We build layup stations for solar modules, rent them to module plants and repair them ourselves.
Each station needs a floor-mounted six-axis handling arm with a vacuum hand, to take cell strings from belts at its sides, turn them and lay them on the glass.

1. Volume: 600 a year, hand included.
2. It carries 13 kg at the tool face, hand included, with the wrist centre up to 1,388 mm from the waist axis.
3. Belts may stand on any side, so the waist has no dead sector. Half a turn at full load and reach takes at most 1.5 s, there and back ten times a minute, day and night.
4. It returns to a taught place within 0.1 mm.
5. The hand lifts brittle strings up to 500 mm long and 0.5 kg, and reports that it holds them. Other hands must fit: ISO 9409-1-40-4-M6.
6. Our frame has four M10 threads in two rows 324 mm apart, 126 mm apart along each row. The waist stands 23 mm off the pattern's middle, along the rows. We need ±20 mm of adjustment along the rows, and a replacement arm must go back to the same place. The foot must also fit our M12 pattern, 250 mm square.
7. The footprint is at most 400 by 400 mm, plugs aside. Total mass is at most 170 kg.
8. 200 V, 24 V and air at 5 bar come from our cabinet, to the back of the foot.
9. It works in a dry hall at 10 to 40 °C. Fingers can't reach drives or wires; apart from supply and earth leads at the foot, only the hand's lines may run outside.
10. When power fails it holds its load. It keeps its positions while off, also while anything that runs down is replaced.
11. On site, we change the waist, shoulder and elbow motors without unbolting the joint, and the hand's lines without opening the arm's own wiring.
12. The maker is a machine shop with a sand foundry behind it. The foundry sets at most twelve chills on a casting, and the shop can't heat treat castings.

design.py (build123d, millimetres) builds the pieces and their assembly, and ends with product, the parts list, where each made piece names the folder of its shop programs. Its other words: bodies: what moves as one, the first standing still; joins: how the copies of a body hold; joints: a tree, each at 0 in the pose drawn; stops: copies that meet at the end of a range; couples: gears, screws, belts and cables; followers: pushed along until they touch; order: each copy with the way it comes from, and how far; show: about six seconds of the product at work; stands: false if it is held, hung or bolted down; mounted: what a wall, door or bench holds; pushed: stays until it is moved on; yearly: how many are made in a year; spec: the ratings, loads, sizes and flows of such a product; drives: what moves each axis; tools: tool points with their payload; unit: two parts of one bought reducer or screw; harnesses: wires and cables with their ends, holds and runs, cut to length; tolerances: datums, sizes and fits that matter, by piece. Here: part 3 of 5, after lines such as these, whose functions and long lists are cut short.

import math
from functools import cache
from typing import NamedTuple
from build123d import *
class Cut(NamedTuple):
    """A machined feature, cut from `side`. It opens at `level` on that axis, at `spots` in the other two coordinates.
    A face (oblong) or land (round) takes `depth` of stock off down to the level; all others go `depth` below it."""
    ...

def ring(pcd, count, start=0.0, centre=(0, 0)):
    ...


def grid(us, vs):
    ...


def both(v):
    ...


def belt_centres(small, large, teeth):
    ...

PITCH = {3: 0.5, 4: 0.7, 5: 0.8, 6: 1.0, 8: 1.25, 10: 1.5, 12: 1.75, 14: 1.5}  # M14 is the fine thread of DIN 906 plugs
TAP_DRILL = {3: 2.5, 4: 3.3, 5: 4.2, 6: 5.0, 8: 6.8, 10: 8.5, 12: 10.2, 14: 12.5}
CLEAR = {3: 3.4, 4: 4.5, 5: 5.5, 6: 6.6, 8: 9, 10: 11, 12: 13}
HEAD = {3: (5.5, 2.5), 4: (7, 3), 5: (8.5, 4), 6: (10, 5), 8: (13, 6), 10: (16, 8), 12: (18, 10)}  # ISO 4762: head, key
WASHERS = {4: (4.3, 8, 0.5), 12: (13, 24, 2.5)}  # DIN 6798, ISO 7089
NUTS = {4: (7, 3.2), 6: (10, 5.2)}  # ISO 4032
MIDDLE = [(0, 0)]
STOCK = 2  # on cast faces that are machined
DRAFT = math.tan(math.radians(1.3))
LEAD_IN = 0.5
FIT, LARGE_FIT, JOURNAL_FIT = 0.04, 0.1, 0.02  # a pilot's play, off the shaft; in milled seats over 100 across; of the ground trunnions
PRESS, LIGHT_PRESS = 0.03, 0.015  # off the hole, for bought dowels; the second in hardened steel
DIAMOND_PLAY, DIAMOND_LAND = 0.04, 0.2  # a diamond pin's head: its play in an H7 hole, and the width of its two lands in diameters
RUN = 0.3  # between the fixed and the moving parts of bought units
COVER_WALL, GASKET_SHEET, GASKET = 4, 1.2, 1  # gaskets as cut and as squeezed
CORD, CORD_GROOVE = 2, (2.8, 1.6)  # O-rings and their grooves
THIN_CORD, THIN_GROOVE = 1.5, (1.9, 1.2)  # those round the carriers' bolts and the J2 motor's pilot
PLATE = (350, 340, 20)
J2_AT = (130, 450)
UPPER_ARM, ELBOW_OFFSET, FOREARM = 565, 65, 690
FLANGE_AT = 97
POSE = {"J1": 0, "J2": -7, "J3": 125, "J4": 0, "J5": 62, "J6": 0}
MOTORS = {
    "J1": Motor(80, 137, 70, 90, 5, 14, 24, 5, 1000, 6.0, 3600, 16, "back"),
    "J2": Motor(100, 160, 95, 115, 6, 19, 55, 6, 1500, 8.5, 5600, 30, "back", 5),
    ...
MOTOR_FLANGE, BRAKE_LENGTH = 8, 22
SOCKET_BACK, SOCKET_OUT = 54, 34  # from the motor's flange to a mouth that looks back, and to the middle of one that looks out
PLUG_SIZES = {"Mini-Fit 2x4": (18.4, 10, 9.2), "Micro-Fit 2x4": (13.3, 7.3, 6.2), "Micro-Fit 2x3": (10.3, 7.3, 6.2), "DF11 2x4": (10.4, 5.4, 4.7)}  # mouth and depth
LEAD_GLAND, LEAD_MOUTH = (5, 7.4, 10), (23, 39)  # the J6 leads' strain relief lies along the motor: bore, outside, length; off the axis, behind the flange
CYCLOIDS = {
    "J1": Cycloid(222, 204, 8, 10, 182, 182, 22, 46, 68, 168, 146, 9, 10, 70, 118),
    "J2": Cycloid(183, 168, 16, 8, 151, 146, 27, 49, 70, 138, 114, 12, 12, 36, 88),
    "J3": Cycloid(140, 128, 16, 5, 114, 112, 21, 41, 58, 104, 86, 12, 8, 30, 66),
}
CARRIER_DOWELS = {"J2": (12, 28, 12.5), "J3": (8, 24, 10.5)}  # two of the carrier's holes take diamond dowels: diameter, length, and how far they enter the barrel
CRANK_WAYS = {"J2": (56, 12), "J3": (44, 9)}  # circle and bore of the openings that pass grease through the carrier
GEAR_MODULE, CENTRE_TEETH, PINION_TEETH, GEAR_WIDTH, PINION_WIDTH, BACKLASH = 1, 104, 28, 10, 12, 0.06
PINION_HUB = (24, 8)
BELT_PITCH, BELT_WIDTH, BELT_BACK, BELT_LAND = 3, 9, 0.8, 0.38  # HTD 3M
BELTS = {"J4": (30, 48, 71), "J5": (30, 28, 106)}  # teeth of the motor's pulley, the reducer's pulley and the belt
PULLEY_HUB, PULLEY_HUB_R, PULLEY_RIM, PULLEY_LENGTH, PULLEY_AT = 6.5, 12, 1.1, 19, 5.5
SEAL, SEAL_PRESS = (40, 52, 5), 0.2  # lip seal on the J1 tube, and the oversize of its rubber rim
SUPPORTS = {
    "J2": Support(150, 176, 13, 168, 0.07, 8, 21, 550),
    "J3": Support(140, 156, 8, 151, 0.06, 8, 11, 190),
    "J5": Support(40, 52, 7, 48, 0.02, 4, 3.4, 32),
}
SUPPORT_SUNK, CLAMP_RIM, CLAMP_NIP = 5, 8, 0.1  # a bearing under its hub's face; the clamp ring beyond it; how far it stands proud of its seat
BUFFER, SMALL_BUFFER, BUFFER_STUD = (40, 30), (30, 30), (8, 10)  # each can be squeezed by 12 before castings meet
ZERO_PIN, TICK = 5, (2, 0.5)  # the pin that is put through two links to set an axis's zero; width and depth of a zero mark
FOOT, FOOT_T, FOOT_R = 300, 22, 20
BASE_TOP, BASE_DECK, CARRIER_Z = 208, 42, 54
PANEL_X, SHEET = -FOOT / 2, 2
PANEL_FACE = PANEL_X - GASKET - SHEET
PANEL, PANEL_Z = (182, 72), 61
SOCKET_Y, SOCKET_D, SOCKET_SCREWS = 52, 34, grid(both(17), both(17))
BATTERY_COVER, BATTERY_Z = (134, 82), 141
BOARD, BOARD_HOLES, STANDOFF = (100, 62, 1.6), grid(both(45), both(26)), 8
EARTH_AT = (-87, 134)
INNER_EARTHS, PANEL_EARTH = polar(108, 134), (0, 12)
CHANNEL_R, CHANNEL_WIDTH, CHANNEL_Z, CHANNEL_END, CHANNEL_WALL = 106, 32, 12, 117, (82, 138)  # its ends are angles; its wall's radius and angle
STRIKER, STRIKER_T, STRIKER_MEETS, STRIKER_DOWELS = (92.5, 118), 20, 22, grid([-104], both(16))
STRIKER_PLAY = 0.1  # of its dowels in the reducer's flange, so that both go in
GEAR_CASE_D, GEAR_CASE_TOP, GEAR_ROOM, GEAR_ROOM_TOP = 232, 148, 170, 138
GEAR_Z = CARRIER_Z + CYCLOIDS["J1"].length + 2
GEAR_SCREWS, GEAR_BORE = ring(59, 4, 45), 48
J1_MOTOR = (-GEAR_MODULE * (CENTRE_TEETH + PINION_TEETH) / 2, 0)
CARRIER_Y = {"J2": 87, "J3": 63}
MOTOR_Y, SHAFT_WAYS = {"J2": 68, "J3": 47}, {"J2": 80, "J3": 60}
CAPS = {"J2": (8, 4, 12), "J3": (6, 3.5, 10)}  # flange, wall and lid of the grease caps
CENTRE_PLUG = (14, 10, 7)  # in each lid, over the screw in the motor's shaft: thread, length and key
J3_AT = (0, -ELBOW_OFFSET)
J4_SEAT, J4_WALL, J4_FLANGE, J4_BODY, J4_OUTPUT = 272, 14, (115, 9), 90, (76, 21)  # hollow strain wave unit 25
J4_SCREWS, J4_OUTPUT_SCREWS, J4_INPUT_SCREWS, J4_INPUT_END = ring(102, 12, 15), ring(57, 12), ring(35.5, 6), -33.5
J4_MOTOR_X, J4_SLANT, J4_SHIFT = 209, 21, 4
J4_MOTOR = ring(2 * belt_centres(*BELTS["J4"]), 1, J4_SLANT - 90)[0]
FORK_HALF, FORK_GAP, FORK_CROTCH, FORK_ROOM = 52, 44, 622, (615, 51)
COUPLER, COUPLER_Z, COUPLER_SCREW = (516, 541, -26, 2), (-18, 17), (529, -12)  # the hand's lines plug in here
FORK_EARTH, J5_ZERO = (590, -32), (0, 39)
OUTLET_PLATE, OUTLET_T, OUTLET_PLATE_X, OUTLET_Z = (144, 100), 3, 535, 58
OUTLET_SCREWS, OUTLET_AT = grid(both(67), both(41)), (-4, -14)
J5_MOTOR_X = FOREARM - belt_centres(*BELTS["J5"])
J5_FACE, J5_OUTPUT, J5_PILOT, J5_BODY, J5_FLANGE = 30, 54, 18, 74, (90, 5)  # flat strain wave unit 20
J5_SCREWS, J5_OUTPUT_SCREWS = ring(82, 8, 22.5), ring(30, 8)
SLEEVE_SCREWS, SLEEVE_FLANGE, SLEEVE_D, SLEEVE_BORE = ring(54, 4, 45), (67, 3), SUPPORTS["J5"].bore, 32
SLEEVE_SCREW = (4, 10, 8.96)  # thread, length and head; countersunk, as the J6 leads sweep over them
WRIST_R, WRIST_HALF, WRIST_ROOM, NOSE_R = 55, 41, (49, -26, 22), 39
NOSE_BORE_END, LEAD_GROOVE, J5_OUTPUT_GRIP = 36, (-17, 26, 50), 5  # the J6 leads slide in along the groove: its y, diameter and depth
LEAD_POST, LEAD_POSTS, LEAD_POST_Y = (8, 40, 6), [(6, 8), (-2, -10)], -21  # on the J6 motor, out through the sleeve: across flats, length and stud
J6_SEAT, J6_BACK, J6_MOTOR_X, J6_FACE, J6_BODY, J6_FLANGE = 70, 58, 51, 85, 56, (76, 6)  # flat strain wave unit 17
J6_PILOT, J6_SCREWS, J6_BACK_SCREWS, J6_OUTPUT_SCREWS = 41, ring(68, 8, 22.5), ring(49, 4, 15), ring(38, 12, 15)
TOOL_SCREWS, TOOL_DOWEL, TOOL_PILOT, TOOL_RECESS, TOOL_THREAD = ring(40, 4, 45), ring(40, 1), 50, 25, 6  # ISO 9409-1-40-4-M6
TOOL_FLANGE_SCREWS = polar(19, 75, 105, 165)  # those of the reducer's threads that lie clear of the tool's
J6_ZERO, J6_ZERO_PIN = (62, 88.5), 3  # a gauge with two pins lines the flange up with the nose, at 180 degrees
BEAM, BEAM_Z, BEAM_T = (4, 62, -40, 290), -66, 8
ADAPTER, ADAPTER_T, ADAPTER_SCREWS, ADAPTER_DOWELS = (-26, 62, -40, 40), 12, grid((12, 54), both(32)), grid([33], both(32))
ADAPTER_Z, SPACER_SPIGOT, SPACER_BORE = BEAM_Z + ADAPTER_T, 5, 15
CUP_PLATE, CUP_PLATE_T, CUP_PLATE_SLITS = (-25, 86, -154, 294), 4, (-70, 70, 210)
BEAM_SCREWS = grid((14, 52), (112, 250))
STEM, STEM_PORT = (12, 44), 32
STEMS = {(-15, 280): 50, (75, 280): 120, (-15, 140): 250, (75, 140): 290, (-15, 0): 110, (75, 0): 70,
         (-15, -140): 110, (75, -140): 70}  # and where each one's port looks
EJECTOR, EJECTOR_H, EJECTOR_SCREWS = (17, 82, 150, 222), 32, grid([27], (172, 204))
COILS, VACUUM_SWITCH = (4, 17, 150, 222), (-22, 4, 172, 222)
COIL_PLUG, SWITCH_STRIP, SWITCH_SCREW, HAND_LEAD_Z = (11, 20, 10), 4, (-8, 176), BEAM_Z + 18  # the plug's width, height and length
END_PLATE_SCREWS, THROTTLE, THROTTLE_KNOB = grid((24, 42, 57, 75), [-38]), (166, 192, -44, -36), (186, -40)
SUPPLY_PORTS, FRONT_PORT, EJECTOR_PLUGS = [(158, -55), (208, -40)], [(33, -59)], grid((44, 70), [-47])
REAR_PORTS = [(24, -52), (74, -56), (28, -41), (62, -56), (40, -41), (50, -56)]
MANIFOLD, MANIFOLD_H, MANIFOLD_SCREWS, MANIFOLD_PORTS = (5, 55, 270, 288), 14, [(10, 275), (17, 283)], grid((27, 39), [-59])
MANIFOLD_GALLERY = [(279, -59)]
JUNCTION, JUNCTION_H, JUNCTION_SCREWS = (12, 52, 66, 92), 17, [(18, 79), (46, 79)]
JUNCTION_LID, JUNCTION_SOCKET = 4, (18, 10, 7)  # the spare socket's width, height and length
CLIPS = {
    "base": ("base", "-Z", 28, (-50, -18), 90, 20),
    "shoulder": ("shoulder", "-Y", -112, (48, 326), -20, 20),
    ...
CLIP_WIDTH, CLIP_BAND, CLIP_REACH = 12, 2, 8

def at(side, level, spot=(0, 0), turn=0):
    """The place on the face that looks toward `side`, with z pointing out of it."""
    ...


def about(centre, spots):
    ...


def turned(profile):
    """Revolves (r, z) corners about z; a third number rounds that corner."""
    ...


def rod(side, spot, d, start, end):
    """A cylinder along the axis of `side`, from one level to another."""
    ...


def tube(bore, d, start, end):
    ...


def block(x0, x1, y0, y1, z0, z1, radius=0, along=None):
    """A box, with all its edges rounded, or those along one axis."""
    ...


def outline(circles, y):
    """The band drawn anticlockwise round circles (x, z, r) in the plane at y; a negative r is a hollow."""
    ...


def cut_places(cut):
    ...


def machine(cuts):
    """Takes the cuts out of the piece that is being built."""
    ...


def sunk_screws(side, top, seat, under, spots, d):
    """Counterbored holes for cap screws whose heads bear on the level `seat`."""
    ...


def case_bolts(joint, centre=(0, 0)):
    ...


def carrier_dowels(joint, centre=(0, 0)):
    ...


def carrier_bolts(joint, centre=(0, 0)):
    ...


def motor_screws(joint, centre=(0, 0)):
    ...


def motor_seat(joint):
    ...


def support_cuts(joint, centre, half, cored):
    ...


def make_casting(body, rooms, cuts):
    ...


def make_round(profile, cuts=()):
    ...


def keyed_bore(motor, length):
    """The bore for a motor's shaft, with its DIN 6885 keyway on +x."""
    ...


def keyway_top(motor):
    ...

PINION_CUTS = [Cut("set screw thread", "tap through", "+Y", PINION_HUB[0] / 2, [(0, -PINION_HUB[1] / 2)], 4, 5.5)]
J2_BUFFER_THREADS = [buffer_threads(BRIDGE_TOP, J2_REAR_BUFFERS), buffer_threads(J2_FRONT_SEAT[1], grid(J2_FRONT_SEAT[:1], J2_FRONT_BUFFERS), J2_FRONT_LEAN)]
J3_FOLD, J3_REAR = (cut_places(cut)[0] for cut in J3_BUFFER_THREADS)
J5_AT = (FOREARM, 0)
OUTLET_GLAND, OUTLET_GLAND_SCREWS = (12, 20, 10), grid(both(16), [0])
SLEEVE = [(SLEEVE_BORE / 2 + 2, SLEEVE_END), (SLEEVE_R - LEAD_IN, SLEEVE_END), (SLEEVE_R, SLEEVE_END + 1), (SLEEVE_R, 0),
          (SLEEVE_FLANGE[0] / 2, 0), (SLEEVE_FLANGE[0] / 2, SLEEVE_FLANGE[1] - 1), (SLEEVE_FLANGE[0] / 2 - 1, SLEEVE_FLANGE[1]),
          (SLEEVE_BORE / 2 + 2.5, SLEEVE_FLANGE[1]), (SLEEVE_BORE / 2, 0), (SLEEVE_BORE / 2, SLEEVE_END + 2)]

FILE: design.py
SLEEVE_CUTS = [Cut("screw holes", "drill", "+Z", SLEEVE_FLANGE[1], SLEEVE_SCREWS, CLEAR[4], SLEEVE_FLANGE[1]),
               Cut("countersinks", "chamfer", "+Z", SLEEVE_FLANGE[1], SLEEVE_SCREWS, CLEAR[4], (SLEEVE_SCREW[2] - CLEAR[4]) / 2)]


def make_wrist_sleeve():
    return make_round(SLEEVE, SLEEVE_CUTS)

# ================================================================ Wrist

WRIST_CUTS = [
    *(Cut("side face", "land", side, level, MIDDLE, 2 * WRIST_R + 2, STOCK, 40) for side, level in (("+Y", WRIST_HALF), ("-Y", -WRIST_HALF))),
    Cut("reducer recess", "bore", "+Y", WRIST_HALF, MIDDLE, J5_BODY + 2, WRIST_HALF - J5_FACE - 2, 14),
    Cut("output face", "bore", "+Y", J5_FACE + 2, MIDDLE, J5_OUTPUT + 1, 2, 14),
    *support_cuts("J5", (0, 0), WRIST_HALF, 44),
    Cut("relief for the inner ring", "bore", "-Y", SUPPORT_SUNK + SUPPORTS["J5"].width - WRIST_HALF, MIDDLE, SUPPORTS["J5"].shoulder, 5, 44),
    Cut("output seat, in line with the bearing's", "seat", "-Y", WRIST_ROOM[2], MIDDLE, J5_PILOT, J5_FACE - WRIST_ROOM[2] + 1, 14),
    Cut("zero pin hole", "ream", "-Y", -WRIST_HALF, [J5_ZERO], ZERO_PIN, 7),
    Cut("J6 zero pin hole", "pin", "+Z", NOSE_R, [(J6_ZERO[0], 0)], J6_ZERO_PIN, 4),
    Cut("screw holes", "drill", "+Y", J5_FACE, J5_OUTPUT_SCREWS, CLEAR[4], J5_FACE - WRIST_ROOM[2]),
    Cut("counterbores", "sink", "-Y", WRIST_ROOM[2], J5_OUTPUT_SCREWS, HEAD[4][0] + 1, J5_FACE - J5_OUTPUT_GRIP - WRIST_ROOM[2]),
    Cut("nose face", "land", "+X", J6_SEAT, MIDDLE, 2 * NOSE_R + 4, STOCK, J6_BODY - 2 * STOCK),
    Cut("reducer seat", "seat", "+X", J6_SEAT, MIDDLE, J6_BODY, J6_SEAT - NOSE_BORE_END, J6_BODY - 2 * STOCK),
    Cut("groove for the motor's leads", "bore", "+X", J6_SEAT, [(LEAD_GROOVE[0], 0)], *LEAD_GROOVE[1:]),
    Cut("reducer threads", "tap", "+X", J6_SEAT, J6_SCREWS, 3, 7),
]


@cache
def wrist_body():
    half = WRIST_HALF + STOCK
    edge = WRIST_R - half * DRAFT
    with BuildPart() as body:
        add(at("+Y", 0) * turned([(0, -half), (edge, -half, 8), (WRIST_R, 0), (edge, half, 8), (0, half)]))
        add(rod("+X", (0, 0), 2 * NOSE_R, 0, J6_SEAT + STOCK))
    return body.part


@cache
def wrist_rooms():
    r, far, near = WRIST_ROOM
    recess = J5_BODY / 2 - 1
    with BuildPart() as room:
        add(at("+Y", 0) * turned([(0, -65), (20, -65), (22, -WRIST_HALF - STOCK), (22, far), (r, far, 5), (r, near, 5), (7, near), (7, J5_FACE + 4),
                                  (recess, J5_FACE + 4), (recess, WRIST_HALF + STOCK), (recess - 2, 65), (0, 65)]))
        add(rod("+X", (0, 0), J6_BODY - 2 * STOCK, 30, J6_SEAT + 10))
    return [room.part]


def make_wrist_body():
    return make_casting(wrist_body(), wrist_rooms(), WRIST_CUTS)


J6_PLATE_T = J6_BACK - J6_MOTOR_X
J6_PLATE = [(MOTORS["J6"].pilot / 2 + LEAD_IN, 0), (27.5, 0), (27.5, J6_PLATE_T), ((J6_PILOT - FIT) / 2, J6_PLATE_T), ((J6_PILOT - FIT) / 2, J6_PLATE_T + 1),
            (J6_PILOT / 2 - LEAD_IN, J6_PLATE_T + 1.5), (MOTORS["J6"].pilot / 2, J6_PLATE_T + 1.5), (MOTORS["J6"].pilot / 2, LEAD_IN)]
J6_PLATE_CUTS = [*sunk_screws("+Z", J6_PLATE_T + 1.5, 3.5, 0, motor_screws("J6"), 3),
                 Cut("screw holes", "drill", "+Z", J6_PLATE_T, J6_BACK_SCREWS, CLEAR[3], J6_PLATE_T)]


def make_j6_motor_flange():
    return make_round(J6_PLATE, J6_PLATE_CUTS)


TOOL_T = FLANGE_AT - J6_FACE
TOOL_R = (TOOL_PILOT - FIT) / 2
TOOL_FLANGE = [(4, -2), (10 - LEAD_IN, -2), (10 - FIT / 2, -1.5), (10 - FIT / 2, 0), (TOOL_R, 0), (TOOL_R, TOOL_T - LEAD_IN), (TOOL_R - LEAD_IN, TOOL_T),
               (TOOL_RECESS / 2 + LEAD_IN, TOOL_T), (TOOL_RECESS / 2, TOOL_T - LEAD_IN), (TOOL_RECESS / 2, TOOL_T - 6), (4, TOOL_T - 6)]
TOOL_FLANGE_CUTS = [
    *sunk_screws("+Z", TOOL_T, TOOL_T - 5, 0, TOOL_FLANGE_SCREWS, 3),
    Cut("tool threads", "tap through", "+Z", TOOL_T, TOOL_SCREWS, TOOL_THREAD, TOOL_T),
    Cut("dowel hole", "ream", "+Z", TOOL_T, TOOL_DOWEL, 6, 7),
    Cut("dowel hole, lead-in", "chamfer", "+Z", TOOL_T, TOOL_DOWEL, 6, LEAD_IN),
    Cut("zero pin hole", "pin", "-X", -TOOL_R, [(0, J6_ZERO[1] - J6_FACE)], J6_ZERO_PIN, 3),
]


def make_tool_flange():
    return make_round(TOOL_FLANGE, TOOL_FLANGE_CUTS)


# ================================================================ Hand


def make_bar(plan, low, high, cuts):
    with BuildPart() as bar:
        add(block(*plan, low, high))
        machine(cuts)
    return bar.part


# The spacer keeps the hand clear of the fork at the ends of J5's range. Its top is the tool's side of ISO 9409-1-40-4-M6
SPIGOT_R = (TOOL_RECESS - FIT) / 2
SPACER = [(SPACER_BORE / 2, ADAPTER_Z - SPACER_SPIGOT), (SPIGOT_R - LEAD_IN, ADAPTER_Z - SPACER_SPIGOT), (SPIGOT_R, ADAPTER_Z - SPACER_SPIGOT + LEAD_IN),
          (SPIGOT_R, ADAPTER_Z), (TOOL_PILOT / 2, ADAPTER_Z), (TOOL_PILOT / 2, 0), (SPIGOT_R, 0), (SPIGOT_R, SPACER_SPIGOT - LEAD_IN),
          (SPIGOT_R - LEAD_IN, SPACER_SPIGOT), (SPACER_BORE / 2, SPACER_SPIGOT)]
SPACER_CUTS = [
    Cut("screw holes", "drill", "+Z", 0, TOOL_SCREWS, CLEAR[TOOL_THREAD], -ADAPTER_Z),
    *(Cut("dowel hole", "ream", side, level, TOOL_DOWEL, 6 - PRESS, 8) for side, level in (("+Z", 0), ("-Z", ADAPTER_Z))),
]
ADAPTER_CUTS = [
    Cut("spacer seat", "seat", "+Z", ADAPTER_Z, MIDDLE, TOOL_RECESS, SPACER_SPIGOT + 1),
    Cut("dowel holes", "ream", "+Z", ADAPTER_Z, TOOL_DOWEL + ADAPTER_DOWELS, 6, ADAPTER_T),
    *sunk_screws("-Z", BEAM_Z, ADAPTER_Z - 5.5, ADAPTER_Z, TOOL_SCREWS, TOOL_THREAD),
    Cut("beam threads", "tap through", "-Z", BEAM_Z, ADAPTER_SCREWS, 5, ADAPTER_T),
]
BEAM_CUTS = [
    Cut("adapter screw holes", "drill", "+Z", BEAM_Z, ADAPTER_SCREWS, CLEAR[5], BEAM_T),
    Cut("dowel holes", "ream", "+Z", BEAM_Z, ADAPTER_DOWELS, 6 - PRESS, BEAM_T),
    Cut("clip thread", "tap through", "+Z", BEAM_Z, [CLIPS["hand"][3]], 5, BEAM_T),
    Cut("threads", "tap through", "+Z", BEAM_Z, BEAM_SCREWS + EJECTOR_SCREWS + MANIFOLD_SCREWS + JUNCTION_SCREWS, 4, BEAM_T),
]
MANIFOLD_CUTS = [
    Cut("screw holes", "drill", "+Z", BEAM_Z + MANIFOLD_H, MANIFOLD_SCREWS, CLEAR[4], MANIFOLD_H),
    Cut("outlets", "tap", "+Y", MANIFOLD[3], MANIFOLD_PORTS, 5, 5.5),
    Cut("inlet", "tap", "-Y", MANIFOLD[2], FRONT_PORT, 5, 5.5),
    Cut("gallery", "drill", "+X", MANIFOLD[1], MANIFOLD_GALLERY, TAP_DRILL[6], 32),
    Cut("plug thread", "tap", "+X", MANIFOLD[1], MANIFOLD_GALLERY, 6, 8),
]


def make_hand_spacer():
    return make_round(SPACER, SPACER_CUTS)


def make_hand_adapter():
    return make_bar(ADAPTER, BEAM_Z, ADAPTER_Z, ADAPTER_CUTS)


def make_hand_beam():
    return make_bar(BEAM, BEAM_Z - BEAM_T, BEAM_Z, BEAM_CUTS)


def make_manifold():
    return make_bar(MANIFOLD, BEAM_Z, BEAM_Z + MANIFOLD_H, MANIFOLD_CUTS)


def make_cup_plate():
    x0, x1, y0, y1 = CUP_PLATE
    with BuildPart() as plate:
        with BuildSketch():
            with Locations(((x0 + x1) / 2, (y0 + y1) / 2)):
                RectangleRounded(x1 - x0, y1 - y0, 5)
            with Locations(*grid((x0, x1), CUP_PLATE_SLITS)):
                SlotOverall(44, 6, mode=Mode.SUBTRACT)
            for spots, d in ((list(STEMS), 6), (ADAPTER_SCREWS + [CLIPS["hand"][3]], 5), (BEAM_SCREWS, 4)):
                with Locations(*spots):
                    Circle(CLEAR[d] / 2, mode=Mode.SUBTRACT)
        extrude(amount=CUP_PLATE_T)
    return plate.part


STEM_STUD = 11
STEM_PROFILE = [(0, -STEM[1]), (STEM[0] / 2 - 1, -STEM[1]), (STEM[0] / 2, 1 - STEM[1]), (STEM[0] / 2, 0), (3, 0), (3, STEM_STUD - 0.7), (2.3, STEM_STUD),
                (0, STEM_STUD)]
STEM_RELIEF = (4.6, 2)
STEM_CUTS = [
    Cut("vacuum way", "drill", "-Z", -STEM[1], MIDDLE, 2.5, STEM[1] - STEM_PORT + 2),
    Cut("cup thread", "tap", "-Z", -STEM[1], MIDDLE, 5, 6),
    Cut("port face", "land", "+X", 5, [(0, -STEM_PORT)], 10, 1),
    Cut("port", "tap", "+X", 5, [(0, -STEM_PORT)], 5, 3.7),
]


def make_cup_stem():
    with BuildPart() as stem:
        add(turned(STEM_PROFILE))
        add(tube(STEM_RELIEF[0], 8, 0, STEM_RELIEF[1]), mode=Mode.SUBTRACT)
        machine(STEM_CUTS)
    return stem.part


# ================================================================ Bought: motors


def stator_end(motor):
    return motor.encoder + BRAKE_LENGTH - motor.length


def motor_sockets(joint):
    """A motor's two sockets: the plug that each takes, and its mouth, with z out of it and x along its pins."""
    motor, sockets = MOTORS[joint], {}
    for use, plug, side in (("power", "Mini-Fit 2x4" if motor.side > 60 else "Micro-Fit 2x4", 1), ("encoder", "DF11 2x4", -1)):
        wide, high, _ = PLUG_SIZES[plug]
        y = side * (wide / 2 + 2) - 2
        if motor.socket == "back":
            sockets[use] = plug, Plane((motor.side / 2 + high / 2 + 1.5, y, -SOCKET_BACK), x_dir=(0, 1, 0), z_dir=(0, 0, -1)).location
        elif motor.socket == "out":
            sockets[use] = plug, at("+X", motor.side / 2 + 5, (y, -SOCKET_OUT))
    return sockets


def socket_room(plug):
    wide, high, deep = PLUG_SIZES[plug]
    return block(*both(wide / 2), *both(high / 2), -deep, 0)


LEAD_EXIT = at("-Z", -LEAD_MOUTH[1], (LEAD_MOUTH[0], 0), 90)
POST_THREADS = Cut("threads for the leads' posts", "tap", "+X", -LEAD_POST_Y, [(-z, x - J6_MOTOR_X) for x, z in LEAD_POSTS], 5, LEAD_POST[2] + 1)


def shaft_key(motor, start, end):
    return block(motor.shaft / 2 - 2, keyway_top(motor) - 0.3, *both(motor.key / 2), start, end)


def motor_cuts(joint):
    motor = MOTORS[joint]
    if motor.side > 60:
        return [Cut("flange holes", "bore", "+Z", 0, motor_screws(joint), CLEAR[motor.screw], MOTOR_FLANGE)]
    return [Cut("flange threads", "tap through", "+Z", 0, motor_screws(joint), motor.screw, MOTOR_FLANGE), *[POST_THREADS] * (motor.socket == "leads")]


def make_motor_stator(joint):
    motor = MOTORS[joint]
    with BuildPart() as stator:
        with BuildSketch():
            RectangleRounded(motor.side, motor.side, motor.side / 7)
        extrude(amount=-MOTOR_FLANGE)
        with BuildSketch():
            RegularPolygon(motor.side / 2, 8, major_radius=False, rotation=22.5)
        extrude(amount=stator_end(motor))
        add(turned([(0, 0), ((motor.pilot - FIT) / 2, 0), ((motor.pilot - FIT) / 2, motor.pilot_length - LEAD_IN),
                    (motor.pilot / 2 - LEAD_IN, motor.pilot_length), (0, motor.pilot_length)]))
        for plug, mouth in motor_sockets(joint).values():
            wide, high, deep = PLUG_SIZES[plug]
            add(mouth * block(*both(wide / 2 + 1.2), *both(high / 2 + 1.6), -deep - 3, 0))
            add(mouth * socket_room(plug), mode=Mode.SUBTRACT)
        if motor.socket == "leads":
            bore, outside, length = LEAD_GLAND
            add(LEAD_EXIT * turned([(0, -length), (outside / 2, -length, 2), (outside / 2, 0), (bore / 2, 0), (bore / 2, -length / 2), (0, -length / 2)]))
            add([rod("+X", spot, LEAD_POST[0] + 1, motor.side / 3, POST_THREADS.level) for spot in POST_THREADS.spots])
        add(rod("+Z", (0, 0), motor.side / 2 + 2 * RUN, stator_end(motor) + 5, -MOTOR_FLANGE), mode=Mode.SUBTRACT)
        Hole(motor.shaft / 2 + RUN)
        if joint in ("J1", "J3"):
            add(ring_groove(motor_ring(joint)[0], 0, -1), mode=Mode.SUBTRACT)
        machine(motor_cuts(joint))
    return stator.part


def rotor_cuts(joint):
    motor = MOTORS[joint]
    return [Cut("thread in the shaft", "tap", "+Z", motor.shaft_length, MIDDLE, motor.screw, min(14, 3 * motor.screw))] * (joint in (*CAPS, "J6"))


def make_motor_rotor(joint):
    motor = MOTORS[joint]
    r, end = motor.shaft / 2, motor.shaft_length
    with BuildPart() as rotor:
        add(turned([(0, 6 - motor.length), (r, 6 - motor.length), (r, end - LEAD_IN), (r - LEAD_IN, end), (0, end)]))
        add(rod("+Z", (0, 0), motor.side / 2, stator_end(motor) + 5 + RUN, -MOTOR_FLANGE - RUN))  # magnets
        add(shaft_key(motor, 6, end - 1))
        machine(rotor_cuts(joint))
    return rotor.part


def make_motor_brake(joint):
    motor = MOTORS[joint]
    bore, r, top = motor.shaft / 2 + RUN, motor.side / 2 - 0.5, stator_end(motor)
    return make_round([(bore, top - BRAKE_LENGTH), (r, top - BRAKE_LENGTH, 2), (r, top), (bore, top)])


def make_motor_encoder(joint):
    motor = MOTORS[joint]
    r, low = min(0.42 * motor.side, 28), -motor.length
    return make_round([(0, low), (r, low, 4), (r, low + motor.encoder), (r - 3, low + motor.encoder), (r - 3, low + 4), (0, low + 4)])


# ================================================================ Bought: reducers

BALL_ROW, MAIN_SEAL = 2.5, (3.5, 5, 11)  # the main bearings' balls; the main seal's height, start and end
INPUT_BEARING = (80, 6, 16)  # the J1 input's own bearing: diameter, start and end


def ball_rows(joint):
    return (17, CYCLOIDS[joint].length - 22)


def ring_groove(bore, level, way):
    wide, deep = CORD_GROOVE
    return tube(bore + CORD - wide, bore + CORD + wide, *sorted((level, level + way * deep)))


def motor_ring(joint):
    """Bore and cord. The J2 motor's flange is too narrow for a groove, so its ring lies round the pilot, in a recess of the arm."""
    return (MOTORS[joint].pilot, THIN_CORD) if joint == "J2" else (MOTORS[joint].pilot + 1, CORD)


def case_ring(joint):
    return CYCLOIDS[joint].back + 3


def make_cycloid_case(joint):
    gear, (seal, start, end) = CYCLOIDS[joint], MAIN_SEAL
    c, pilot, back = gear.carrier / 2, (gear.pilot - LARGE_FIT) / 2, (gear.back - LARGE_FIT) / 2
    with BuildPart() as case:
        add(turned([(c + seal, start), (pilot - 1, start), (pilot, start + 1), (pilot, gear.flange_from), (gear.flange / 2, gear.flange_from),
                    (gear.flange / 2, gear.flange_to),
                    (back, gear.flange_to), (back, gear.length - 1), (back - 1, gear.length), (c + RUN, gear.length), (c + RUN, end), (c + seal, end)]))
        with Locations(*[(0, 0, z) for z in ball_rows(joint)]):
            Torus(c, BALL_ROW + 0.05, mode=Mode.SUBTRACT)
        add(ring_groove(case_ring(joint), gear.flange_to, -1), mode=Mode.SUBTRACT)
        machine([Cut("bolt holes", "bore", "+Z", gear.flange_to, case_bolts(joint), CLEAR[gear.bolt], gear.flange_to - gear.flange_from)])
        if joint == "J1":
            machine([Cut("pin holes", "bore", "+Z", gear.flange_to, STRIKER_DOWELS, 8 + STRIKER_PLAY, gear.flange_to - gear.flange_from)])
    return case.part


CARRIER_GRIP = {"J2": 52, "J3": 45}


def carrier_cuts(joint):
    """At J2 and J3 the bolts' heads stand in the grease and bear on steel; an O-ring round each hole keeps the clamped face dry."""
    gear = CYCLOIDS[joint]
    if joint == "J1":
        return [Cut("threads", "tap", "-Z", 0, carrier_bolts(joint), gear.carrier_bolt, 21)]
    (dowel, length, enters), (circle, bore) = CARRIER_DOWELS[joint], CRANK_WAYS[joint]
    return [
        *sunk_screws("+Z", gear.length, CARRIER_GRIP[joint], 0, carrier_bolts(joint), gear.carrier_bolt),
        Cut("O-ring recesses", "sink", "-Z", 0, carrier_bolts(joint), CLEAR[gear.carrier_bolt] + 2 * THIN_GROOVE[0], THIN_GROOVE[1]),
        Cut("dowel holes", "pin", "-Z", 0, carrier_dowels(joint), dowel - LIGHT_PRESS, length - enters),
        Cut("grease ways", "bore", "-Z", 0, ring(circle, 3), bore, gear.length),
    ]


def make_cycloid_carrier(joint):
    gear = CYCLOIDS[joint]
    c = (gear.carrier - LARGE_FIT) / 2
    with BuildPart() as carrier:
        add(turned([(gear.bore / 2, 0), (c - LEAD_IN, 0), (c, LEAD_IN), (c, gear.length), (gear.bore / 2, gear.length)]))
        with Locations(*[(0, 0, z) for z in ball_rows(joint)]):
            Torus(gear.carrier / 2, BALL_ROW + 0.2, mode=Mode.SUBTRACT)
        add(ring_groove(gear.face_ring, 0, 1), mode=Mode.SUBTRACT)
        if joint == "J1":
            add(tube(gear.bore - 1, INPUT_BEARING[0] + 2 * RUN, INPUT_BEARING[1] - 0.1, INPUT_BEARING[2] + 0.1), mode=Mode.SUBTRACT)
        machine(carrier_cuts(joint))
    return carrier.part


def make_main_bearing(joint):
    with BuildPart() as row:
        Torus(CYCLOIDS[joint].carrier / 2, BALL_ROW)
    return row.part


def lip_seal(shaft, bore, low, high):
    r, rim = shaft / 2, bore / 2
    return make_round([(r + 0.6, low), (rim, low), (rim, high), (rim - 1, high), (rim - 1, low + 1.5), (r + 1.6, low + 1.5), (r + 1.6, high - 0.5),
                       (r + 0.6, high - 0.5), (r, high - 1.5)])


def make_main_seal(joint):
    carrier, (seal, start, end) = CYCLOIDS[joint].carrier, MAIN_SEAL
    return lip_seal(carrier, carrier + 2 * seal, start, end)


J1_INPUT_CUTS = [Cut("gear threads", "tap", "+Z", GEAR_Z - CARRIER_Z, GEAR_SCREWS, 4, 8)]


def make_cycloid_input(joint):
    gear, motor = CYCLOIDS[joint], MOTORS[joint]
    r = gear.bore / 2 - RUN
    if joint == "J1":
        top, pilot, bore = GEAR_Z - CARRIER_Z, (GEAR_BORE - FIT) / 2, SEAL[0] / 2 + 1.5
        race, start, end = INPUT_BEARING
        return make_round([(bore, start), (race / 2, start), (race / 2, end), (r, end), (r, top), (pilot, top), (pilot, top + 4), (bore, top + 4)],
                          J1_INPUT_CUTS)
    gap = motor_seat(joint) + 0.5
    start, end, hole = MOTOR_Y[joint] + gap - CARRIER_Y[joint], gear.length - 8, CLEAR[motor.screw] / 2
    with BuildPart() as shaft:
        sleeve = start - gap + motor.shaft_length + 4
        add(turned([(hole, start), (r, start), (r, sleeve), (10, sleeve + 4), (10, end - 12), (r, end - 12), (r, end), (hole, end)]))
        add(Pos(0, 0, start) * keyed_bore(motor, motor.shaft_length - gap), mode=Mode.SUBTRACT)
    return shaft.part


# Strain wave units: the housing holds the circular spline and the crossed roller bearing, the output carries the flexspline.
WAVE_UNITS = {
    "J4": (
        ([(17.8, -27.5), (44, -27.5), ((J4_BODY - FIT) / 2, -26.5), ((J4_BODY - FIT) / 2, 0), (J4_FLANGE[0] / 2, 0), (J4_FLANGE[0] / 2, J4_FLANGE[1]),
          (J4_BODY / 2, J4_FLANGE[1]), (J4_BODY / 2, 18), (38.3, 18), (38.3, 4.7), (32.3, 4.7), (32.3, -21), (17.8, -21)],
         [Cut("screw holes", "bore", "+Z", J4_FLANGE[1], J4_SCREWS, CLEAR[4], J4_FLANGE[1])]),
        ([(31, -20), (32, -20), (32, 5), ((J4_OUTPUT[0] - FIT) / 2, 5), ((J4_OUTPUT[0] - FIT) / 2, J4_OUTPUT[1]), (17.8, J4_OUTPUT[1]), (17.8, 8), (31, 8)],
         [Cut("threads", "tap", "+Z", J4_OUTPUT[1], J4_OUTPUT_SCREWS, 4, 9.5)]),
        ([(14.5, J4_INPUT_END), (21, J4_INPUT_END), (21, -27.8), (17.5, -27.8), (17.5, -20), (30.7, -20), (30.7, -9), (17.5, -9), (17.5, 21), (14.5, 21)],
         [Cut("threads", "tap through", "-Z", J4_INPUT_END, J4_INPUT_SCREWS, 3, 5.3)]),
    ),
    "J5": (
        ([(27.3, 3), (36.5, 3), ((J5_BODY - FIT) / 2, 3.5), ((J5_BODY - FIT) / 2, 22), (J5_FLANGE[0] / 2, 22), (J5_FLANGE[0] / 2, 22 + J5_FLANGE[1]),
          (5.8, 22 + J5_FLANGE[1]), (5.8, 23), (26.3, 23), (26.3, 12.3), (27.3, 12.3)],
         [Cut("screw holes", "bore", "+Z", 22 + J5_FLANGE[1], J5_SCREWS, CLEAR[3], J5_FLANGE[1])]),
        ([(0, -4), (J5_PILOT / 2 - LEAD_IN, -4), ((J5_PILOT - FIT) / 2, -3.5), ((J5_PILOT - FIT) / 2, 0), (J5_OUTPUT / 2, 0), (J5_OUTPUT / 2, 12),
          (26, 12), (26, 22.5), (25, 22.5), (25, 12), (0, 12)],
         [Cut("threads", "tap", "-Z", 0, J5_OUTPUT_SCREWS, 4, 8.5)]),
        ([(0, 14), (24.7, 14), (24.7, 22.7), (5.5, 22.7), (5.5, 47), (0, 47)], []),
    ),
    "J6": (
        ([(J6_PILOT / 2, J6_BACK), (27.5, J6_BACK), ((J6_BODY - FIT) / 2, J6_BACK + 0.5), ((J6_BODY - FIT) / 2, J6_SEAT), (J6_FLANGE[0] / 2, J6_SEAT),
          (J6_FLANGE[0] / 2, J6_SEAT + J6_FLANGE[1]), (30.5, J6_SEAT + J6_FLANGE[1]), (30.5, J6_FACE - 1), (27.8, J6_FACE - 1), (27.8, 74.7), (21.8, 74.7),
          (21.8, 60), (J6_PILOT / 2, 60)],
         [Cut("screw holes", "bore", "+Z", J6_SEAT + J6_FLANGE[1], J6_SCREWS, CLEAR[3], J6_FLANGE[1]),
          Cut("threads", "tap", "-Z", J6_BACK, J6_BACK_SCREWS, 3, 6)]),
        ([(20.5, 61), (21.5, 61), (21.5, 75), (27.5, 75), (27.5, J6_FACE), (10, J6_FACE), (10, J6_FACE - 2.5), (0, J6_FACE - 2.5), (0, 75), (20.5, 75)],
         [Cut("threads", "tap", "+Z", J6_FACE, J6_OUTPUT_SCREWS, 3, 6)]),
        ([(CLEAR[3] / 2, 56), (8, 56), (8, 61), (20.2, 61), (20.2, J6_SEAT), (CLEAR[3] / 2, J6_SEAT)], []),
    ),
}


def make_wave_housing(joint):
    return make_round(*WAVE_UNITS[joint][0])


def make_wave_output(joint):
    return make_round(*WAVE_UNITS[joint][1])


def make_wave_generator(joint):
    with BuildPart() as generator:
        add(make_round(*WAVE_UNITS[joint][2]))
        if joint == "J5":
            add(shaft_key(MOTORS[joint], 28, 46))
        if joint == "J6":
            add(Pos(0, 0, J6_MOTOR_X) * keyed_bore(MOTORS[joint], MOTORS[joint].shaft_length), mode=Mode.SUBTRACT)
    return generator.part


# ================================================================ Bought: belts and pulleys


def belt_run(joint):
    """Pitch radii, centre distance, slant and length of a belt's straight runs; the motor's pulley is at the origin."""
    small, large, _ = BELTS[joint]
    r1, r2, centres = small * BELT_PITCH / math.tau, large * BELT_PITCH / math.tau, belt_centres(*BELTS[joint])
    slant = math.asin((r1 - r2) / centres)
    return r1, r2, centres, slant, centres * math.cos(slant)


def belt_point(joint, s, out):
    """The point s along the belt, clockwise from the top of the motor's pulley, and `out` from its pitch line."""
    r1, r2, centres, slant, run = belt_run(joint)
    wrap = r2 * (math.pi - 2 * slant)
    if s < run:
        x, r, turn, on = 0, r1, math.pi / 2 - slant, s
    elif s < 2 * run + wrap:
        x, r, turn, on = centres, r2, math.pi / 2 - slant - min(s - run, wrap) / r2, max(s - run - wrap, 0)
    else:
        x, r, turn, on = 0, r1, slant - math.pi / 2 - (s - 2 * run - wrap) / r1, 0
    return x + (r + out) * math.cos(turn) + on * math.sin(turn), (r + out) * math.sin(turn) - on * math.cos(turn)


def make_belt(joint):
    r1, r2, centres, _, _ = belt_run(joint)
    tooth = [(-0.95, 0), (-0.6, 1.1), (0.6, 1.1), (0.95, 0)]
    with BuildPart() as belt:
        with BuildSketch():
            add(Rot(-90, 0, 0) * Face(outline([(0, 0, r1 + BELT_BACK), (centres, 0, r2 + BELT_BACK)], 0)))
            Polygon(*[belt_point(joint, (k + 0.5) * BELT_PITCH + s, -BELT_LAND - deep) for k in range(BELTS[joint][2]) for s, deep in tooth][::-1], align=None,
                    mode=Mode.SUBTRACT)
        extrude(amount=BELT_WIDTH / 2, both=True)
    return belt.part


J4_PULLEY_END = J4_SEAT + J4_INPUT_END - J4_MOTOR_X - PULLEY_AT


def pulley_cuts(joint, driven):
    if driven and joint == "J4":
        return sunk_screws("-Z", PULLEY_HUB, J4_PULLEY_END - 16, J4_PULLEY_END + 2, ring(35.5, 6, 30 - J4_SLANT), 3)
    return [Cut("set screw thread", "tap through", "+X", PULLEY_HUB_R, [(0, PULLEY_HUB / 2)], 4, 5)]


def make_pulley(joint, driven):
    """The motor's pulley guides the belt between two flanges; the reducer's has none, so that the belt slides onto it."""
    r1, r2, _, slant, run = belt_run(joint)
    r, teeth = (r1, r2)[driven] - BELT_LAND, BELTS[joint][driven]
    first = math.pi / 2 - slant - ((BELT_PITCH / 2 - run) % BELT_PITCH / r2 if driven else BELT_PITCH / 2 / r1)
    inner, outer = (PULLEY_HUB, PULLEY_LENGTH) if driven else (PULLEY_HUB + PULLEY_RIM, PULLEY_LENGTH - PULLEY_RIM)
    rim = [(r, inner), (r, outer)] if driven else [(r + 2, PULLEY_HUB), (r + 2, inner), (r, inner), (r, outer), (r + 2, outer), (r + 2, PULLEY_LENGTH)]
    with BuildPart() as pulley:
        if driven and joint == "J4":  # centred on the hollow input shaft, and screwed to its end
            add(turned([(14.5, PULLEY_HUB), *rim, (23, PULLEY_LENGTH), (23, J4_PULLEY_END + 2), (21.02, J4_PULLEY_END + 2), (21.02, J4_PULLEY_END),
                        (14.5, J4_PULLEY_END)]))
        else:
            add(turned([(0, 0), (PULLEY_HUB_R, 0), (PULLEY_HUB_R, PULLEY_HUB), *rim, (0, PULLEY_LENGTH)]))
            add(keyed_bore(MOTORS[joint], PULLEY_LENGTH), mode=Mode.SUBTRACT)
        with BuildSketch(Plane.XY.offset(inner)):
            with PolarLocations(r, teeth, math.degrees(first)):
                Polygon((0.3, 1.1), (-1.28, 0.75), (-1.28, -0.75), (0.3, -1.1), align=None)
        extrude(amount=outer - inner, mode=Mode.SUBTRACT)
        machine(pulley_cuts(joint, driven))
    return pulley.part


# ================================================================ Bought: small parts


@cache
def make_screw(d, length):
    """ISO 4762 socket cap screw."""
    head, key = HEAD[d]
    with BuildPart() as screw:
        add(turned([(0, -length), (0.4 * d, -length), (d / 2, 0.1 * d - length), (d / 2, 0), (head / 2, 0), (head / 2, 0.9 * d), (head / 2 - 0.1 * d, d),
                    (0, d)]))
        with BuildSketch(Plane.XY.offset(d)):
            RegularPolygon(key / 2, 6, major_radius=False)
        extrude(amount=-0.55 * d, mode=Mode.SUBTRACT)
    return screw.part


def make_sleeve_screw():
    """ISO 10642 countersunk socket screw."""
    d, length, head = SLEEVE_SCREW
    with BuildPart() as screw:
        add(turned([(0, -length), (0.4 * d, -length), (d / 2, 0.1 * d - length), (d / 2, (d - head) / 2), (head / 2, 0), (0, 0)]))
        with BuildSketch():
            RegularPolygon(1.25, 6, major_radius=False)
        extrude(amount=-1.8, mode=Mode.SUBTRACT)
    return screw.part


def make_set_screw(d, length):
    """ISO 4026 set screw."""
    with BuildPart() as screw:
        add(turned([(0, -length), (0.35 * d, -length), (d / 2, 0.15 * d - length), (d / 2, 0), (0, 0)]))
        with BuildSketch():
            RegularPolygon(d / 4, 6, major_radius=False)
        extrude(amount=-0.4 * d, mode=Mode.SUBTRACT)
    return screw.part


def make_hexagon_part(profile, across, low, high, bore=0):
    """A turned part with a hexagon on it."""
    with BuildPart() as part:
        with BuildSketch(Plane.XY.offset(low)):
            RegularPolygon(across / 2, 6, major_radius=False)
        extrude(amount=high - low)
        if profile:
            add(turned(profile))
        if bore:
            Hole(bore / 2)
    return part.part


FITTING_LENGTH, ELBOW_MOUTH, UNION_END, SOCKET_END = 14, (17, 0, 10), -16, -14


def make_nut(d):
    across, high = NUTS[d]
    return make_hexagon_part(None, across, 0, high, d)


GREASE_NIPPLE_D = 6  # thread, major diameter
GREASE_NIPPLE_DEEP = 5.5  # length of the thread
GREASE_NIPPLE_AF = 7  # hexagon, across flats
GREASE_NIPPLE_BODY = 3  # height of the hexagon
GREASE_NIPPLE_ANGLE = 0  # the head's lean from the thread's axis
GREASE_NIPPLE_Z = 3  # height at which the head's axis leaves the thread's
GREASE_NIPPLE_OUT = 0  # along the head's axis to its foot
GREASE_NIPPLE_HEAD = 6.5  # diameter of the head's bead, which the coupler grips


def make_grease_nipple():
    lean = math.radians(GREASE_NIPPLE_ANGLE)
    along = (math.sin(lean), 0, math.cos(lean))
    with BuildPart() as nipple:
        Cylinder(GREASE_NIPPLE_D / 2, GREASE_NIPPLE_DEEP, align=(Align.CENTER, Align.CENTER, Align.MAX))
        chamfer(nipple.edges().group_by(Axis.Z)[0], 0.6)
        with BuildSketch():
            RegularPolygon(GREASE_NIPPLE_AF / 2, 6, major_radius=False, rotation=30)  # a flat faces +x
        extrude(amount=GREASE_NIPPLE_BODY)
        with BuildSketch(Plane(origin=(0, 0, GREASE_NIPPLE_Z), x_dir=(along[2], 0, -along[0]), z_dir=(0, -1, 0))):  # half the head
            f = GREASE_NIPPLE_OUT
            Polygon((0, 0), (3, 0), (3, f), (2.45, f + 1.4), (2.45, f + 2.8), (GREASE_NIPPLE_HEAD / 2, f + 3.8), (GREASE_NIPPLE_HEAD / 2, f + 4.9),
                    (1.6, f + 7.5), (0, f + 7.5), align=None)
        revolve(axis=Axis((0, 0, GREASE_NIPPLE_Z), along))
        with Locations(Plane(origin=(0, 0, GREASE_NIPPLE_Z), x_dir=(along[2], 0, -along[0]), z_dir=along).offset(GREASE_NIPPLE_OUT + 7.5)):
            Cylinder(1, 1, mode=Mode.SUBTRACT)
            with Locations((0, 0, -0.9)):
                Sphere(0.9)  # the ball that closes it
        with Locations((0, 0, -GREASE_NIPPLE_DEEP)):
            Cylinder(1.25, GREASE_NIPPLE_DEEP + GREASE_NIPPLE_Z, align=(Align.CENTER, Align.CENTER, Align.MIN), mode=Mode.SUBTRACT)
    return nipple.part


def make_push_in_fitting():
    return make_hexagon_part([(0, -3.2), (2.5, -3.2), (2.5, 1), (3.9, 1), (3.9, 11), (3, 11), (3, 12.5), (4, 12.5), (4, FITTING_LENGTH), (0, FITTING_LENGTH)],
                             8, 0, 5, 2.5)


def make_bulkhead_union():
    return make_hexagon_part([(0, UNION_END), (6, UNION_END), (6, 14), (0, 14)], 14, SHEET, SHEET + 5, 4)


def make_bulkhead_nut():
    return make_hexagon_part(None, 14, -4, 0, 12)


BELLOWS, BELLOWS_WALL = [(3.45, -3), (3.45, -7), (6.9, -10.1), (6.9, -10.8), (5.25, -13.9), (7.5, -18)], 1.2  # it folds up by 5


def make_cup_fitting():
    return make_hexagon_part([(0, -7), (2.25, -7), (2.25, -1), (2.5, -1), (2.5, 4.5), (0, 4.5)], 8, -3, 0, 2.2)


def make_suction_cup():
    return make_round(BELLOWS[::-1] + [(r - BELLOWS_WALL, z) for r, z in BELLOWS])


def make_blanking_plug():
    return make_round([(0, -12), (2, -12), (2, 0), (4, 0), (4, 12, 1), (0, 12)])


def make_push_in_elbow():
    reach, _, high = ELBOW_MOUTH
    with BuildPart() as elbow:
        add(make_hexagon_part([(0, -4), (2.5, -4), (2.5, 1), (3.5, 1), (3.5, 4.5), (4.8, 4.5), (4.8, high + 6.5, 3), (0, high + 6.5)], 8, 0, 3.5))
        add(rod("+X", (0, high), 11, 0, reach))
        add([rod("+X", (0, high), 4, -2, reach), rod("+Z", (0, 0), 2.5, -4, high)], mode=Mode.SUBTRACT)
    return elbow.part


def make_washer(d):
    bore, outside, thick = WASHERS[d]
    return tube(bore, outside, 0, thick)


def make_centre_plug():
    """DIN 906 screw plug, its thread tapered 1:16."""
    d, length, key = CENTRE_PLUG
    with BuildPart() as plug:
        with Locations((0, 0, -length / 2)):
            Cone(d / 2 - length / 32, d / 2, length)
        rims = plug.edges().group_by(Axis.Z)
        chamfer(rims[0] + rims[-1], 0.6 * PITCH[d])
        with BuildSketch():
            RegularPolygon(key / 2, 6, major_radius=False)
        extrude(amount=-length / 2, mode=Mode.SUBTRACT)
    return plug.part


def make_dowel(d, length):
    return make_round([(0, 0), (d / 2 - LEAD_IN, 0), (d / 2, LEAD_IN), (d / 2, length - LEAD_IN), (d / 2 - LEAD_IN, length), (0, length)])

def make_diamond_pin(d, length, head):
    """Its round shank is pressed in up to z = 0. Its head bears only on two lands that look along x, and leaves its hole free along y."""
    r, land = (d - DIAMOND_PLAY) / 2, DIAMOND_LAND * d / 2
    edge, ridge = math.sqrt(r * r - land * land), r - 2 * LEAD_IN
    with BuildPart() as pin:
        add(turned([(0, head - length), (d / 2 - LEAD_IN, head - length), (d / 2, head - length + LEAD_IN), (d / 2, 0), (r, 0), (r, head - LEAD_IN),
                    (r - LEAD_IN, head), (0, head)]))
        with BuildSketch():
            with PolarLocations(0, 2):
                Polygon((-d, land), (-edge, land), (0, ridge), (edge, land), (d, land), (d, d), (-d, d), align=None)
        extrude(amount=head, mode=Mode.SUBTRACT)
    return pin.part


def make_o_ring(bore, cord=CORD):
    with BuildPart() as seal:
        Torus((bore + cord) / 2, cord / 2)
    return seal.part


def make_lip_seal():
    return lip_seal(SEAL[0], SEAL[1] + SEAL_PRESS, 0, SEAL[2])


def make_bearing_ring(joint, outer):
    bore, outside, width, *_ = SUPPORTS[joint]
    split = bore / 2 + (outside - bore) / 6
    face, back, half = (split + 0.2, outside / 2, width / 6 + 0.05) if outer else (split, bore / 2, width / 6)
    low, high = width / 2 - half, width / 2 + half
    return make_round([(back, 0), (face, 0), (face, low), (face + 1.5, low), (face + 1.5, high), (face, high), (face, width), (back, width)])


def make_standoff():
    return make_round([(1.5, 0), (2.1, 0), (2.1, STANDOFF), (1.5, STANDOFF)])


POST_CUTS = [Cut("clip thread", "tap", "+Z", LEAD_POST[1], MIDDLE, 5, 10)]


def make_lead_post():
    across, length, stud = LEAD_POST
    with BuildPart() as post:
        add(make_hexagon_part([(0, -stud), (2, -stud), (2.5, 0.5 - stud), (2.5, 0), (0, 0)], across, 0, length))
        machine(POST_CUTS)
    return post.part


def make_buffer(size):
    (d, high), (stud, length) = size, BUFFER_STUD
    return make_round([(0, -length), (stud / 2, -length), (stud / 2, 0), (d / 2, 0), (d / 2, high, 3), (0, high)])


SOCKET_CUTS = [Cut("threads", "tap through", "+Z", 0, SOCKET_SCREWS, 3, 4)]


def make_panel_socket():
    r = SOCKET_D / 2
    with BuildPart() as socket:
        add(block(-21, 21, -21, 21, -4, 0, 4, Axis.Z))
        add(turned([(0, SOCKET_END), (r - 1, SOCKET_END), (r - 1, -2), (r, -2), (r, 18), (r - 2, 18), (r - 2, 6), (0, 6)]))
        add(block(-1.5, 1.5, r - 4, r - 1, 5, 17))  # key
        machine(SOCKET_CUTS)
    return socket.part


@cache
def make_cable_clip(bundle):
    r = bundle / 2 + CLIP_BAND
    with BuildPart() as clip:
        add(block(-bundle / 2 - CLIP_REACH, 6, *both(CLIP_WIDTH / 2), 0, CLIP_BAND - 0.4))
        with BuildSketch(Plane.XZ):
            with Locations((-bundle / 2 - CLIP_REACH, r + STOCK)):
                Circle(r)
                Rectangle(4, r + STOCK, align=(Align.MIN, Align.MAX))
                Circle(bundle / 2, mode=Mode.SUBTRACT)
        extrude(amount=CLIP_WIDTH / 2, both=True)
        Hole(CLEAR[5] / 2)
    return clip.part


def make_outlet_gland():
    bore, neck, high = OUTLET_GLAND
    with BuildPart() as gland:
        with BuildSketch():
            Ellipse(22, 13)
        extrude(amount=3)
        add(turned([(0, -OUTLET_T - 1), (8.8, -OUTLET_T - 1), (8.8, 1), (neck / 2 + 1, 1), (neck / 2, high, 2), (0, high)]))
        Hole(bore / 2)
        with Locations(*OUTLET_GLAND_SCREWS):
            Hole(CLEAR[3] / 2)
    return gland.part


COUPLER_WAYS = [COUPLER_SCREW[1] + y for y in both(6.5)]
COUPLER_PORTS = {"arm": Cut("push-in ports", "sink", "-X", COUPLER[0], grid(COUPLER_WAYS, [3]), 4, 8),
                 "hand": Cut("push-in ports", "sink", "+Z", COUPLER_Z[1], grid([COUPLER[1] - 5], COUPLER_WAYS), 4, 8)}
COUPLER_SOCKETS = {"arm": at("-X", COUPLER[0], (COUPLER_SCREW[1], -5)), "hand": at("+Z", COUPLER_Z[1], (COUPLER[0] + 5, COUPLER_SCREW[1]), 90)}


def make_hand_coupler():
    with BuildPart() as coupler:
        add(block(*COUPLER, *COUPLER_Z, 2, Axis.Z))
        add([mouth * socket_room("Micro-Fit 2x3") for mouth in COUPLER_SOCKETS.values()], mode=Mode.SUBTRACT)
        machine([*COUPLER_PORTS.values(), Cut("screw hole", "bore", "+Z", COUPLER_Z[1], [COUPLER_SCREW], CLEAR[4], COUPLER_Z[1] - COUPLER_Z[0])])
    return coupler.part


EJECTOR_TOP = BEAM_Z + EJECTOR_H
EJECTOR_CUTS = [
    *sunk_screws("+Z", EJECTOR_TOP, EJECTOR_TOP - 4, BEAM_Z, EJECTOR_SCREWS, 4),
    Cut("supply ports", "tap", "+X", EJECTOR[1], SUPPLY_PORTS, 5, 5.5),
    Cut("vacuum ports", "tap", "-Y", EJECTOR[2], REAR_PORTS, 5, 5),
    Cut("vacuum port", "tap", "+Y", EJECTOR[3], FRONT_PORT, 5, 5),
    Cut("exhausts", "sink", "+Z", EJECTOR_TOP, grid((46, 58), [204]), 6, 4),
    Cut("plugged gauge port", "sink", "+Z", EJECTOR_TOP, [(70, 207)], 7, 1),
]


def pan_head():
    """The head of a screw that belongs to a bought unit."""
    with BuildPart() as head:
        add(turned([(0, 0), (2.5, 0), (2.5, 1.6, 0.8), (0, 1.6)]))
        with BuildSketch(Plane.XY.offset(1.6)):
            RegularPolygon(1, 6, major_radius=False)
        extrude(amount=-1.2, mode=Mode.SUBTRACT)
    return head.part


def make_ejector():
    with BuildPart() as ejector:
        add(block(*EJECTOR, BEAM_Z, EJECTOR_TOP, 2, Axis.X))
        add(block(EJECTOR[0], EJECTOR[1], EJECTOR[3] - 9, EJECTOR[3] - 8, EJECTOR_TOP - 1, EJECTOR_TOP), mode=Mode.SUBTRACT)  # joint of the end plate
        add([at("+Y", EJECTOR[3], spot) * block(*both(9), *both(4), -1, 5, 1, Axis.Z) for spot in EJECTOR_PLUGS])
        add([at("+Y", EJECTOR[3], spot) * pan_head() for spot in END_PLATE_SCREWS])
        machine(EJECTOR_CUTS)
    return ejector.part


def make_ejector_throttle():
    """The needle valve that sets the blow-off."""
    side = EJECTOR[1]
    with BuildPart() as throttle:
        add(block(side, side + 3, *THROTTLE, 1.5, Axis.X))
        add(at("+X", side, THROTTLE_KNOB) * turned([(0, 0), (3.5, 0), (3.5, 6, 1), (0, 6)]))
    return throttle.part


def make_ejector_valves():
    wide, high, long = COIL_PLUG
    with BuildPart() as valves:
        add(block(*COILS, BEAM_Z, EJECTOR_TOP))
        add(at("+Y", COILS[3], (sum(COILS[:2]) / 2, HAND_LEAD_Z)) * block(*both(wide / 2), *both(high / 2), 0, long, 2, Axis.Z))
    return valves.part


def make_vacuum_switch():
    top = EJECTOR_TOP - 8
    with BuildPart() as switch:
        add([block(*VACUUM_SWITCH, BEAM_Z, top), block(COILS[0] - SWITCH_STRIP, COILS[0], *COILS[2:], BEAM_Z, EJECTOR_TOP)])
        add(at("+Z", top, SWITCH_SCREW) * pan_head())
        machine([Cut("display", "slot", "+Z", top, [(-9, 198)], (14, 36), 0.6)])
    return switch.part


def make_junction_box():
    (x0, x1, y0, y1), (wide, high, long), seam = JUNCTION, JUNCTION_SOCKET, BEAM_Z + JUNCTION_H - JUNCTION_LID
    socket = at("-X", x0, ((y0 + y1) / 2, (BEAM_Z + seam) / 2))
    with BuildPart() as box:
        add([block(*JUNCTION, low, top, 2, Axis.Z) for low, top in ((BEAM_Z, seam - 0.5), (seam, BEAM_Z + JUNCTION_H))])
        add(block(x0 + 0.5, x1 - 0.5, y0 + 0.5, y1 - 0.5, BEAM_Z, seam, 1.5, Axis.Z))  # joint of the lid
        add([at("+Y", y1, ((x0 + x1) / 2, (BEAM_Z + seam) / 2)) * pan_head(), socket * block(*both(wide / 2), *both(high / 2), 0, long, 1.5, Axis.Z)])
        add(socket * block(*both(wide / 2 - 1.5), *both(high / 2 - 1.5), 1, long), mode=Mode.SUBTRACT)
        machine(sunk_screws("+Z", BEAM_Z + JUNCTION_H, BEAM_Z + MANIFOLD_H, BEAM_Z, JUNCTION_SCREWS, 4))
    return box.part


# ================================================================ Where things stand

FRAME = {"plate": Rot(0, 0, 180)}
FRAME["base"] = FRAME["plate"] * Pos(0, 0, PLATE[2])
FRAME["shoulder"] = FRAME["base"] * Rot(0, 0, POSE["J1"])
FRAME["arm"] = FRAME["shoulder"] * Pos(J2_AT[0], 0, J2_AT[1]) * Rot(0, POSE["J2"], 0)
FRAME["elbow"] = FRAME["arm"] * Pos(0, 0, UPPER_ARM) * Rot(0, POSE["J3"] - 90, 0) * Pos(0, 0, ELBOW_OFFSET)
FRAME["forearm"] = FRAME["elbow"] * Rot(POSE["J4"], 0, 0)
FRAME["wrist"] = FRAME["forearm"] * Pos(FOREARM, 0, 0) * Rot(0, POSE["J5"], 0)
FRAME["flange"] = FRAME["wrist"] * Rot(POSE["J6"], 0, 0)
FRAME["hand"] = FRAME["flange"] * Pos(FLANGE_AT, 0, 0) * Rot(0, -90, 0)


def on(link, side, level, spot=(0, 0), turn=0):
    return FRAME[link] * at(side, level, spot, turn)


FIXED = {  # each reducer's case or housing
    "J1": on("shoulder", "+Z", CARRIER_Z), "J2": on("shoulder", "+Y", CARRIER_Y["J2"], J2_AT), "J3": on("arm", "+Y", CARRIER_Y["J3"], (0, UPPER_ARM)),
    "J4": on("elbow", "+X", J4_SEAT), "J5": on("forearm", "+Y", J5_FACE, J5_AT), "J6": on("wrist", "+X", 0),
}
OUTPUT = {  # and its carrier or output
    "J1": on("base", "+Z", CARRIER_Z), "J2": on("arm", "+Y", CARRIER_Y["J2"]), "J3": on("elbow", "+Y", CARRIER_Y["J3"], J3_AT),
    "J4": on("forearm", "+X", J4_SEAT), "J5": on("wrist", "+Y", J5_FACE), "J6": on("flange", "+X", 0),
}
MOTOR_AT = {
    "J1": on("shoulder", "-Z", GEAR_CASE_TOP, J1_MOTOR, 90), "J2": on("arm", "+Y", MOTOR_Y["J2"], turn=-90), "J3": on("elbow", "+Y", MOTOR_Y["J3"], J3_AT, -90),
    "J4": on("elbow", "+X", J4_MOTOR_X, J4_MOTOR, 180), "J5": on("forearm", "+Y", FORK_HALF, (J5_MOTOR_X, 0), 180),
    "J6": on("wrist", "+X", J6_MOTOR_X, turn=180),
}
BELT_FRAME = {"J4": MOTOR_AT["J4"] * Rot(0, 0, J4_SLANT - 90), "J5": MOTOR_AT["J5"] * Rot(0, 0, 180)}
ROTOR_AT = {**MOTOR_AT, **BELT_FRAME, "J1": MOTOR_AT["J1"] * Rot(0, 0, 180 / PINION_TEETH)}
PINION_AT = ROTOR_AT["J1"] * Pos(0, 0, MOTORS["J1"].shaft_length - PINION_WIDTH)
PINION_SCREW = PINION_AT * at("+Y", PINION_HUB[0] / 2, *PINION_CUTS[0].spots)
PULLEY_PLACES = {joint: [frame * Pos(x, 0, PULLEY_AT) for x in (0, belt_centres(*BELTS[joint]))] for joint, frame in BELT_FRAME.items()}
SET_SCREWS = [place * at("+X", keyway_top(MOTORS["J4"]) - 0.3 + 4, (0, PULLEY_HUB / 2)) for place in (PULLEY_PLACES["J4"][0], *PULLEY_PLACES["J5"])]
PANEL_AT, BATTERY_AT = on("base", "-X", PANEL_X - GASKET, (0, PANEL_Z), 180), on("base", "+X", PANEL_FACE, (0, BATTERY_Z))
OUTLET = on("forearm", "+Z", OUTLET_Z + OUTLET_T, about((OUTLET_PLATE_X, 0), [OUTLET_AT])[0])
# Over the ring terminals, which are 1 thick; the paint is masked under them.
EARTH_POINTS = [on("base", "+Z", FOOT_T + 1, EARTH_AT), *(on("base", "-Z", CHANNEL_Z - 1, spot) for spot in INNER_EARTHS),
                on("forearm", "-Y", -FORK_HALF - 1, FORK_EARTH)]
EARTH_STUD = PANEL_AT * at("-Z", 0, PANEL_EARTH)
EARTH_RING = WASHERS[4][2] + NUTS[4][1]  # on the stud, between its two nuts
BUFFERS = [*(FRAME["shoulder"] * place for cut in J2_BUFFER_THREADS for place in cut_places(cut)), FRAME["arm"] * J3_FOLD]
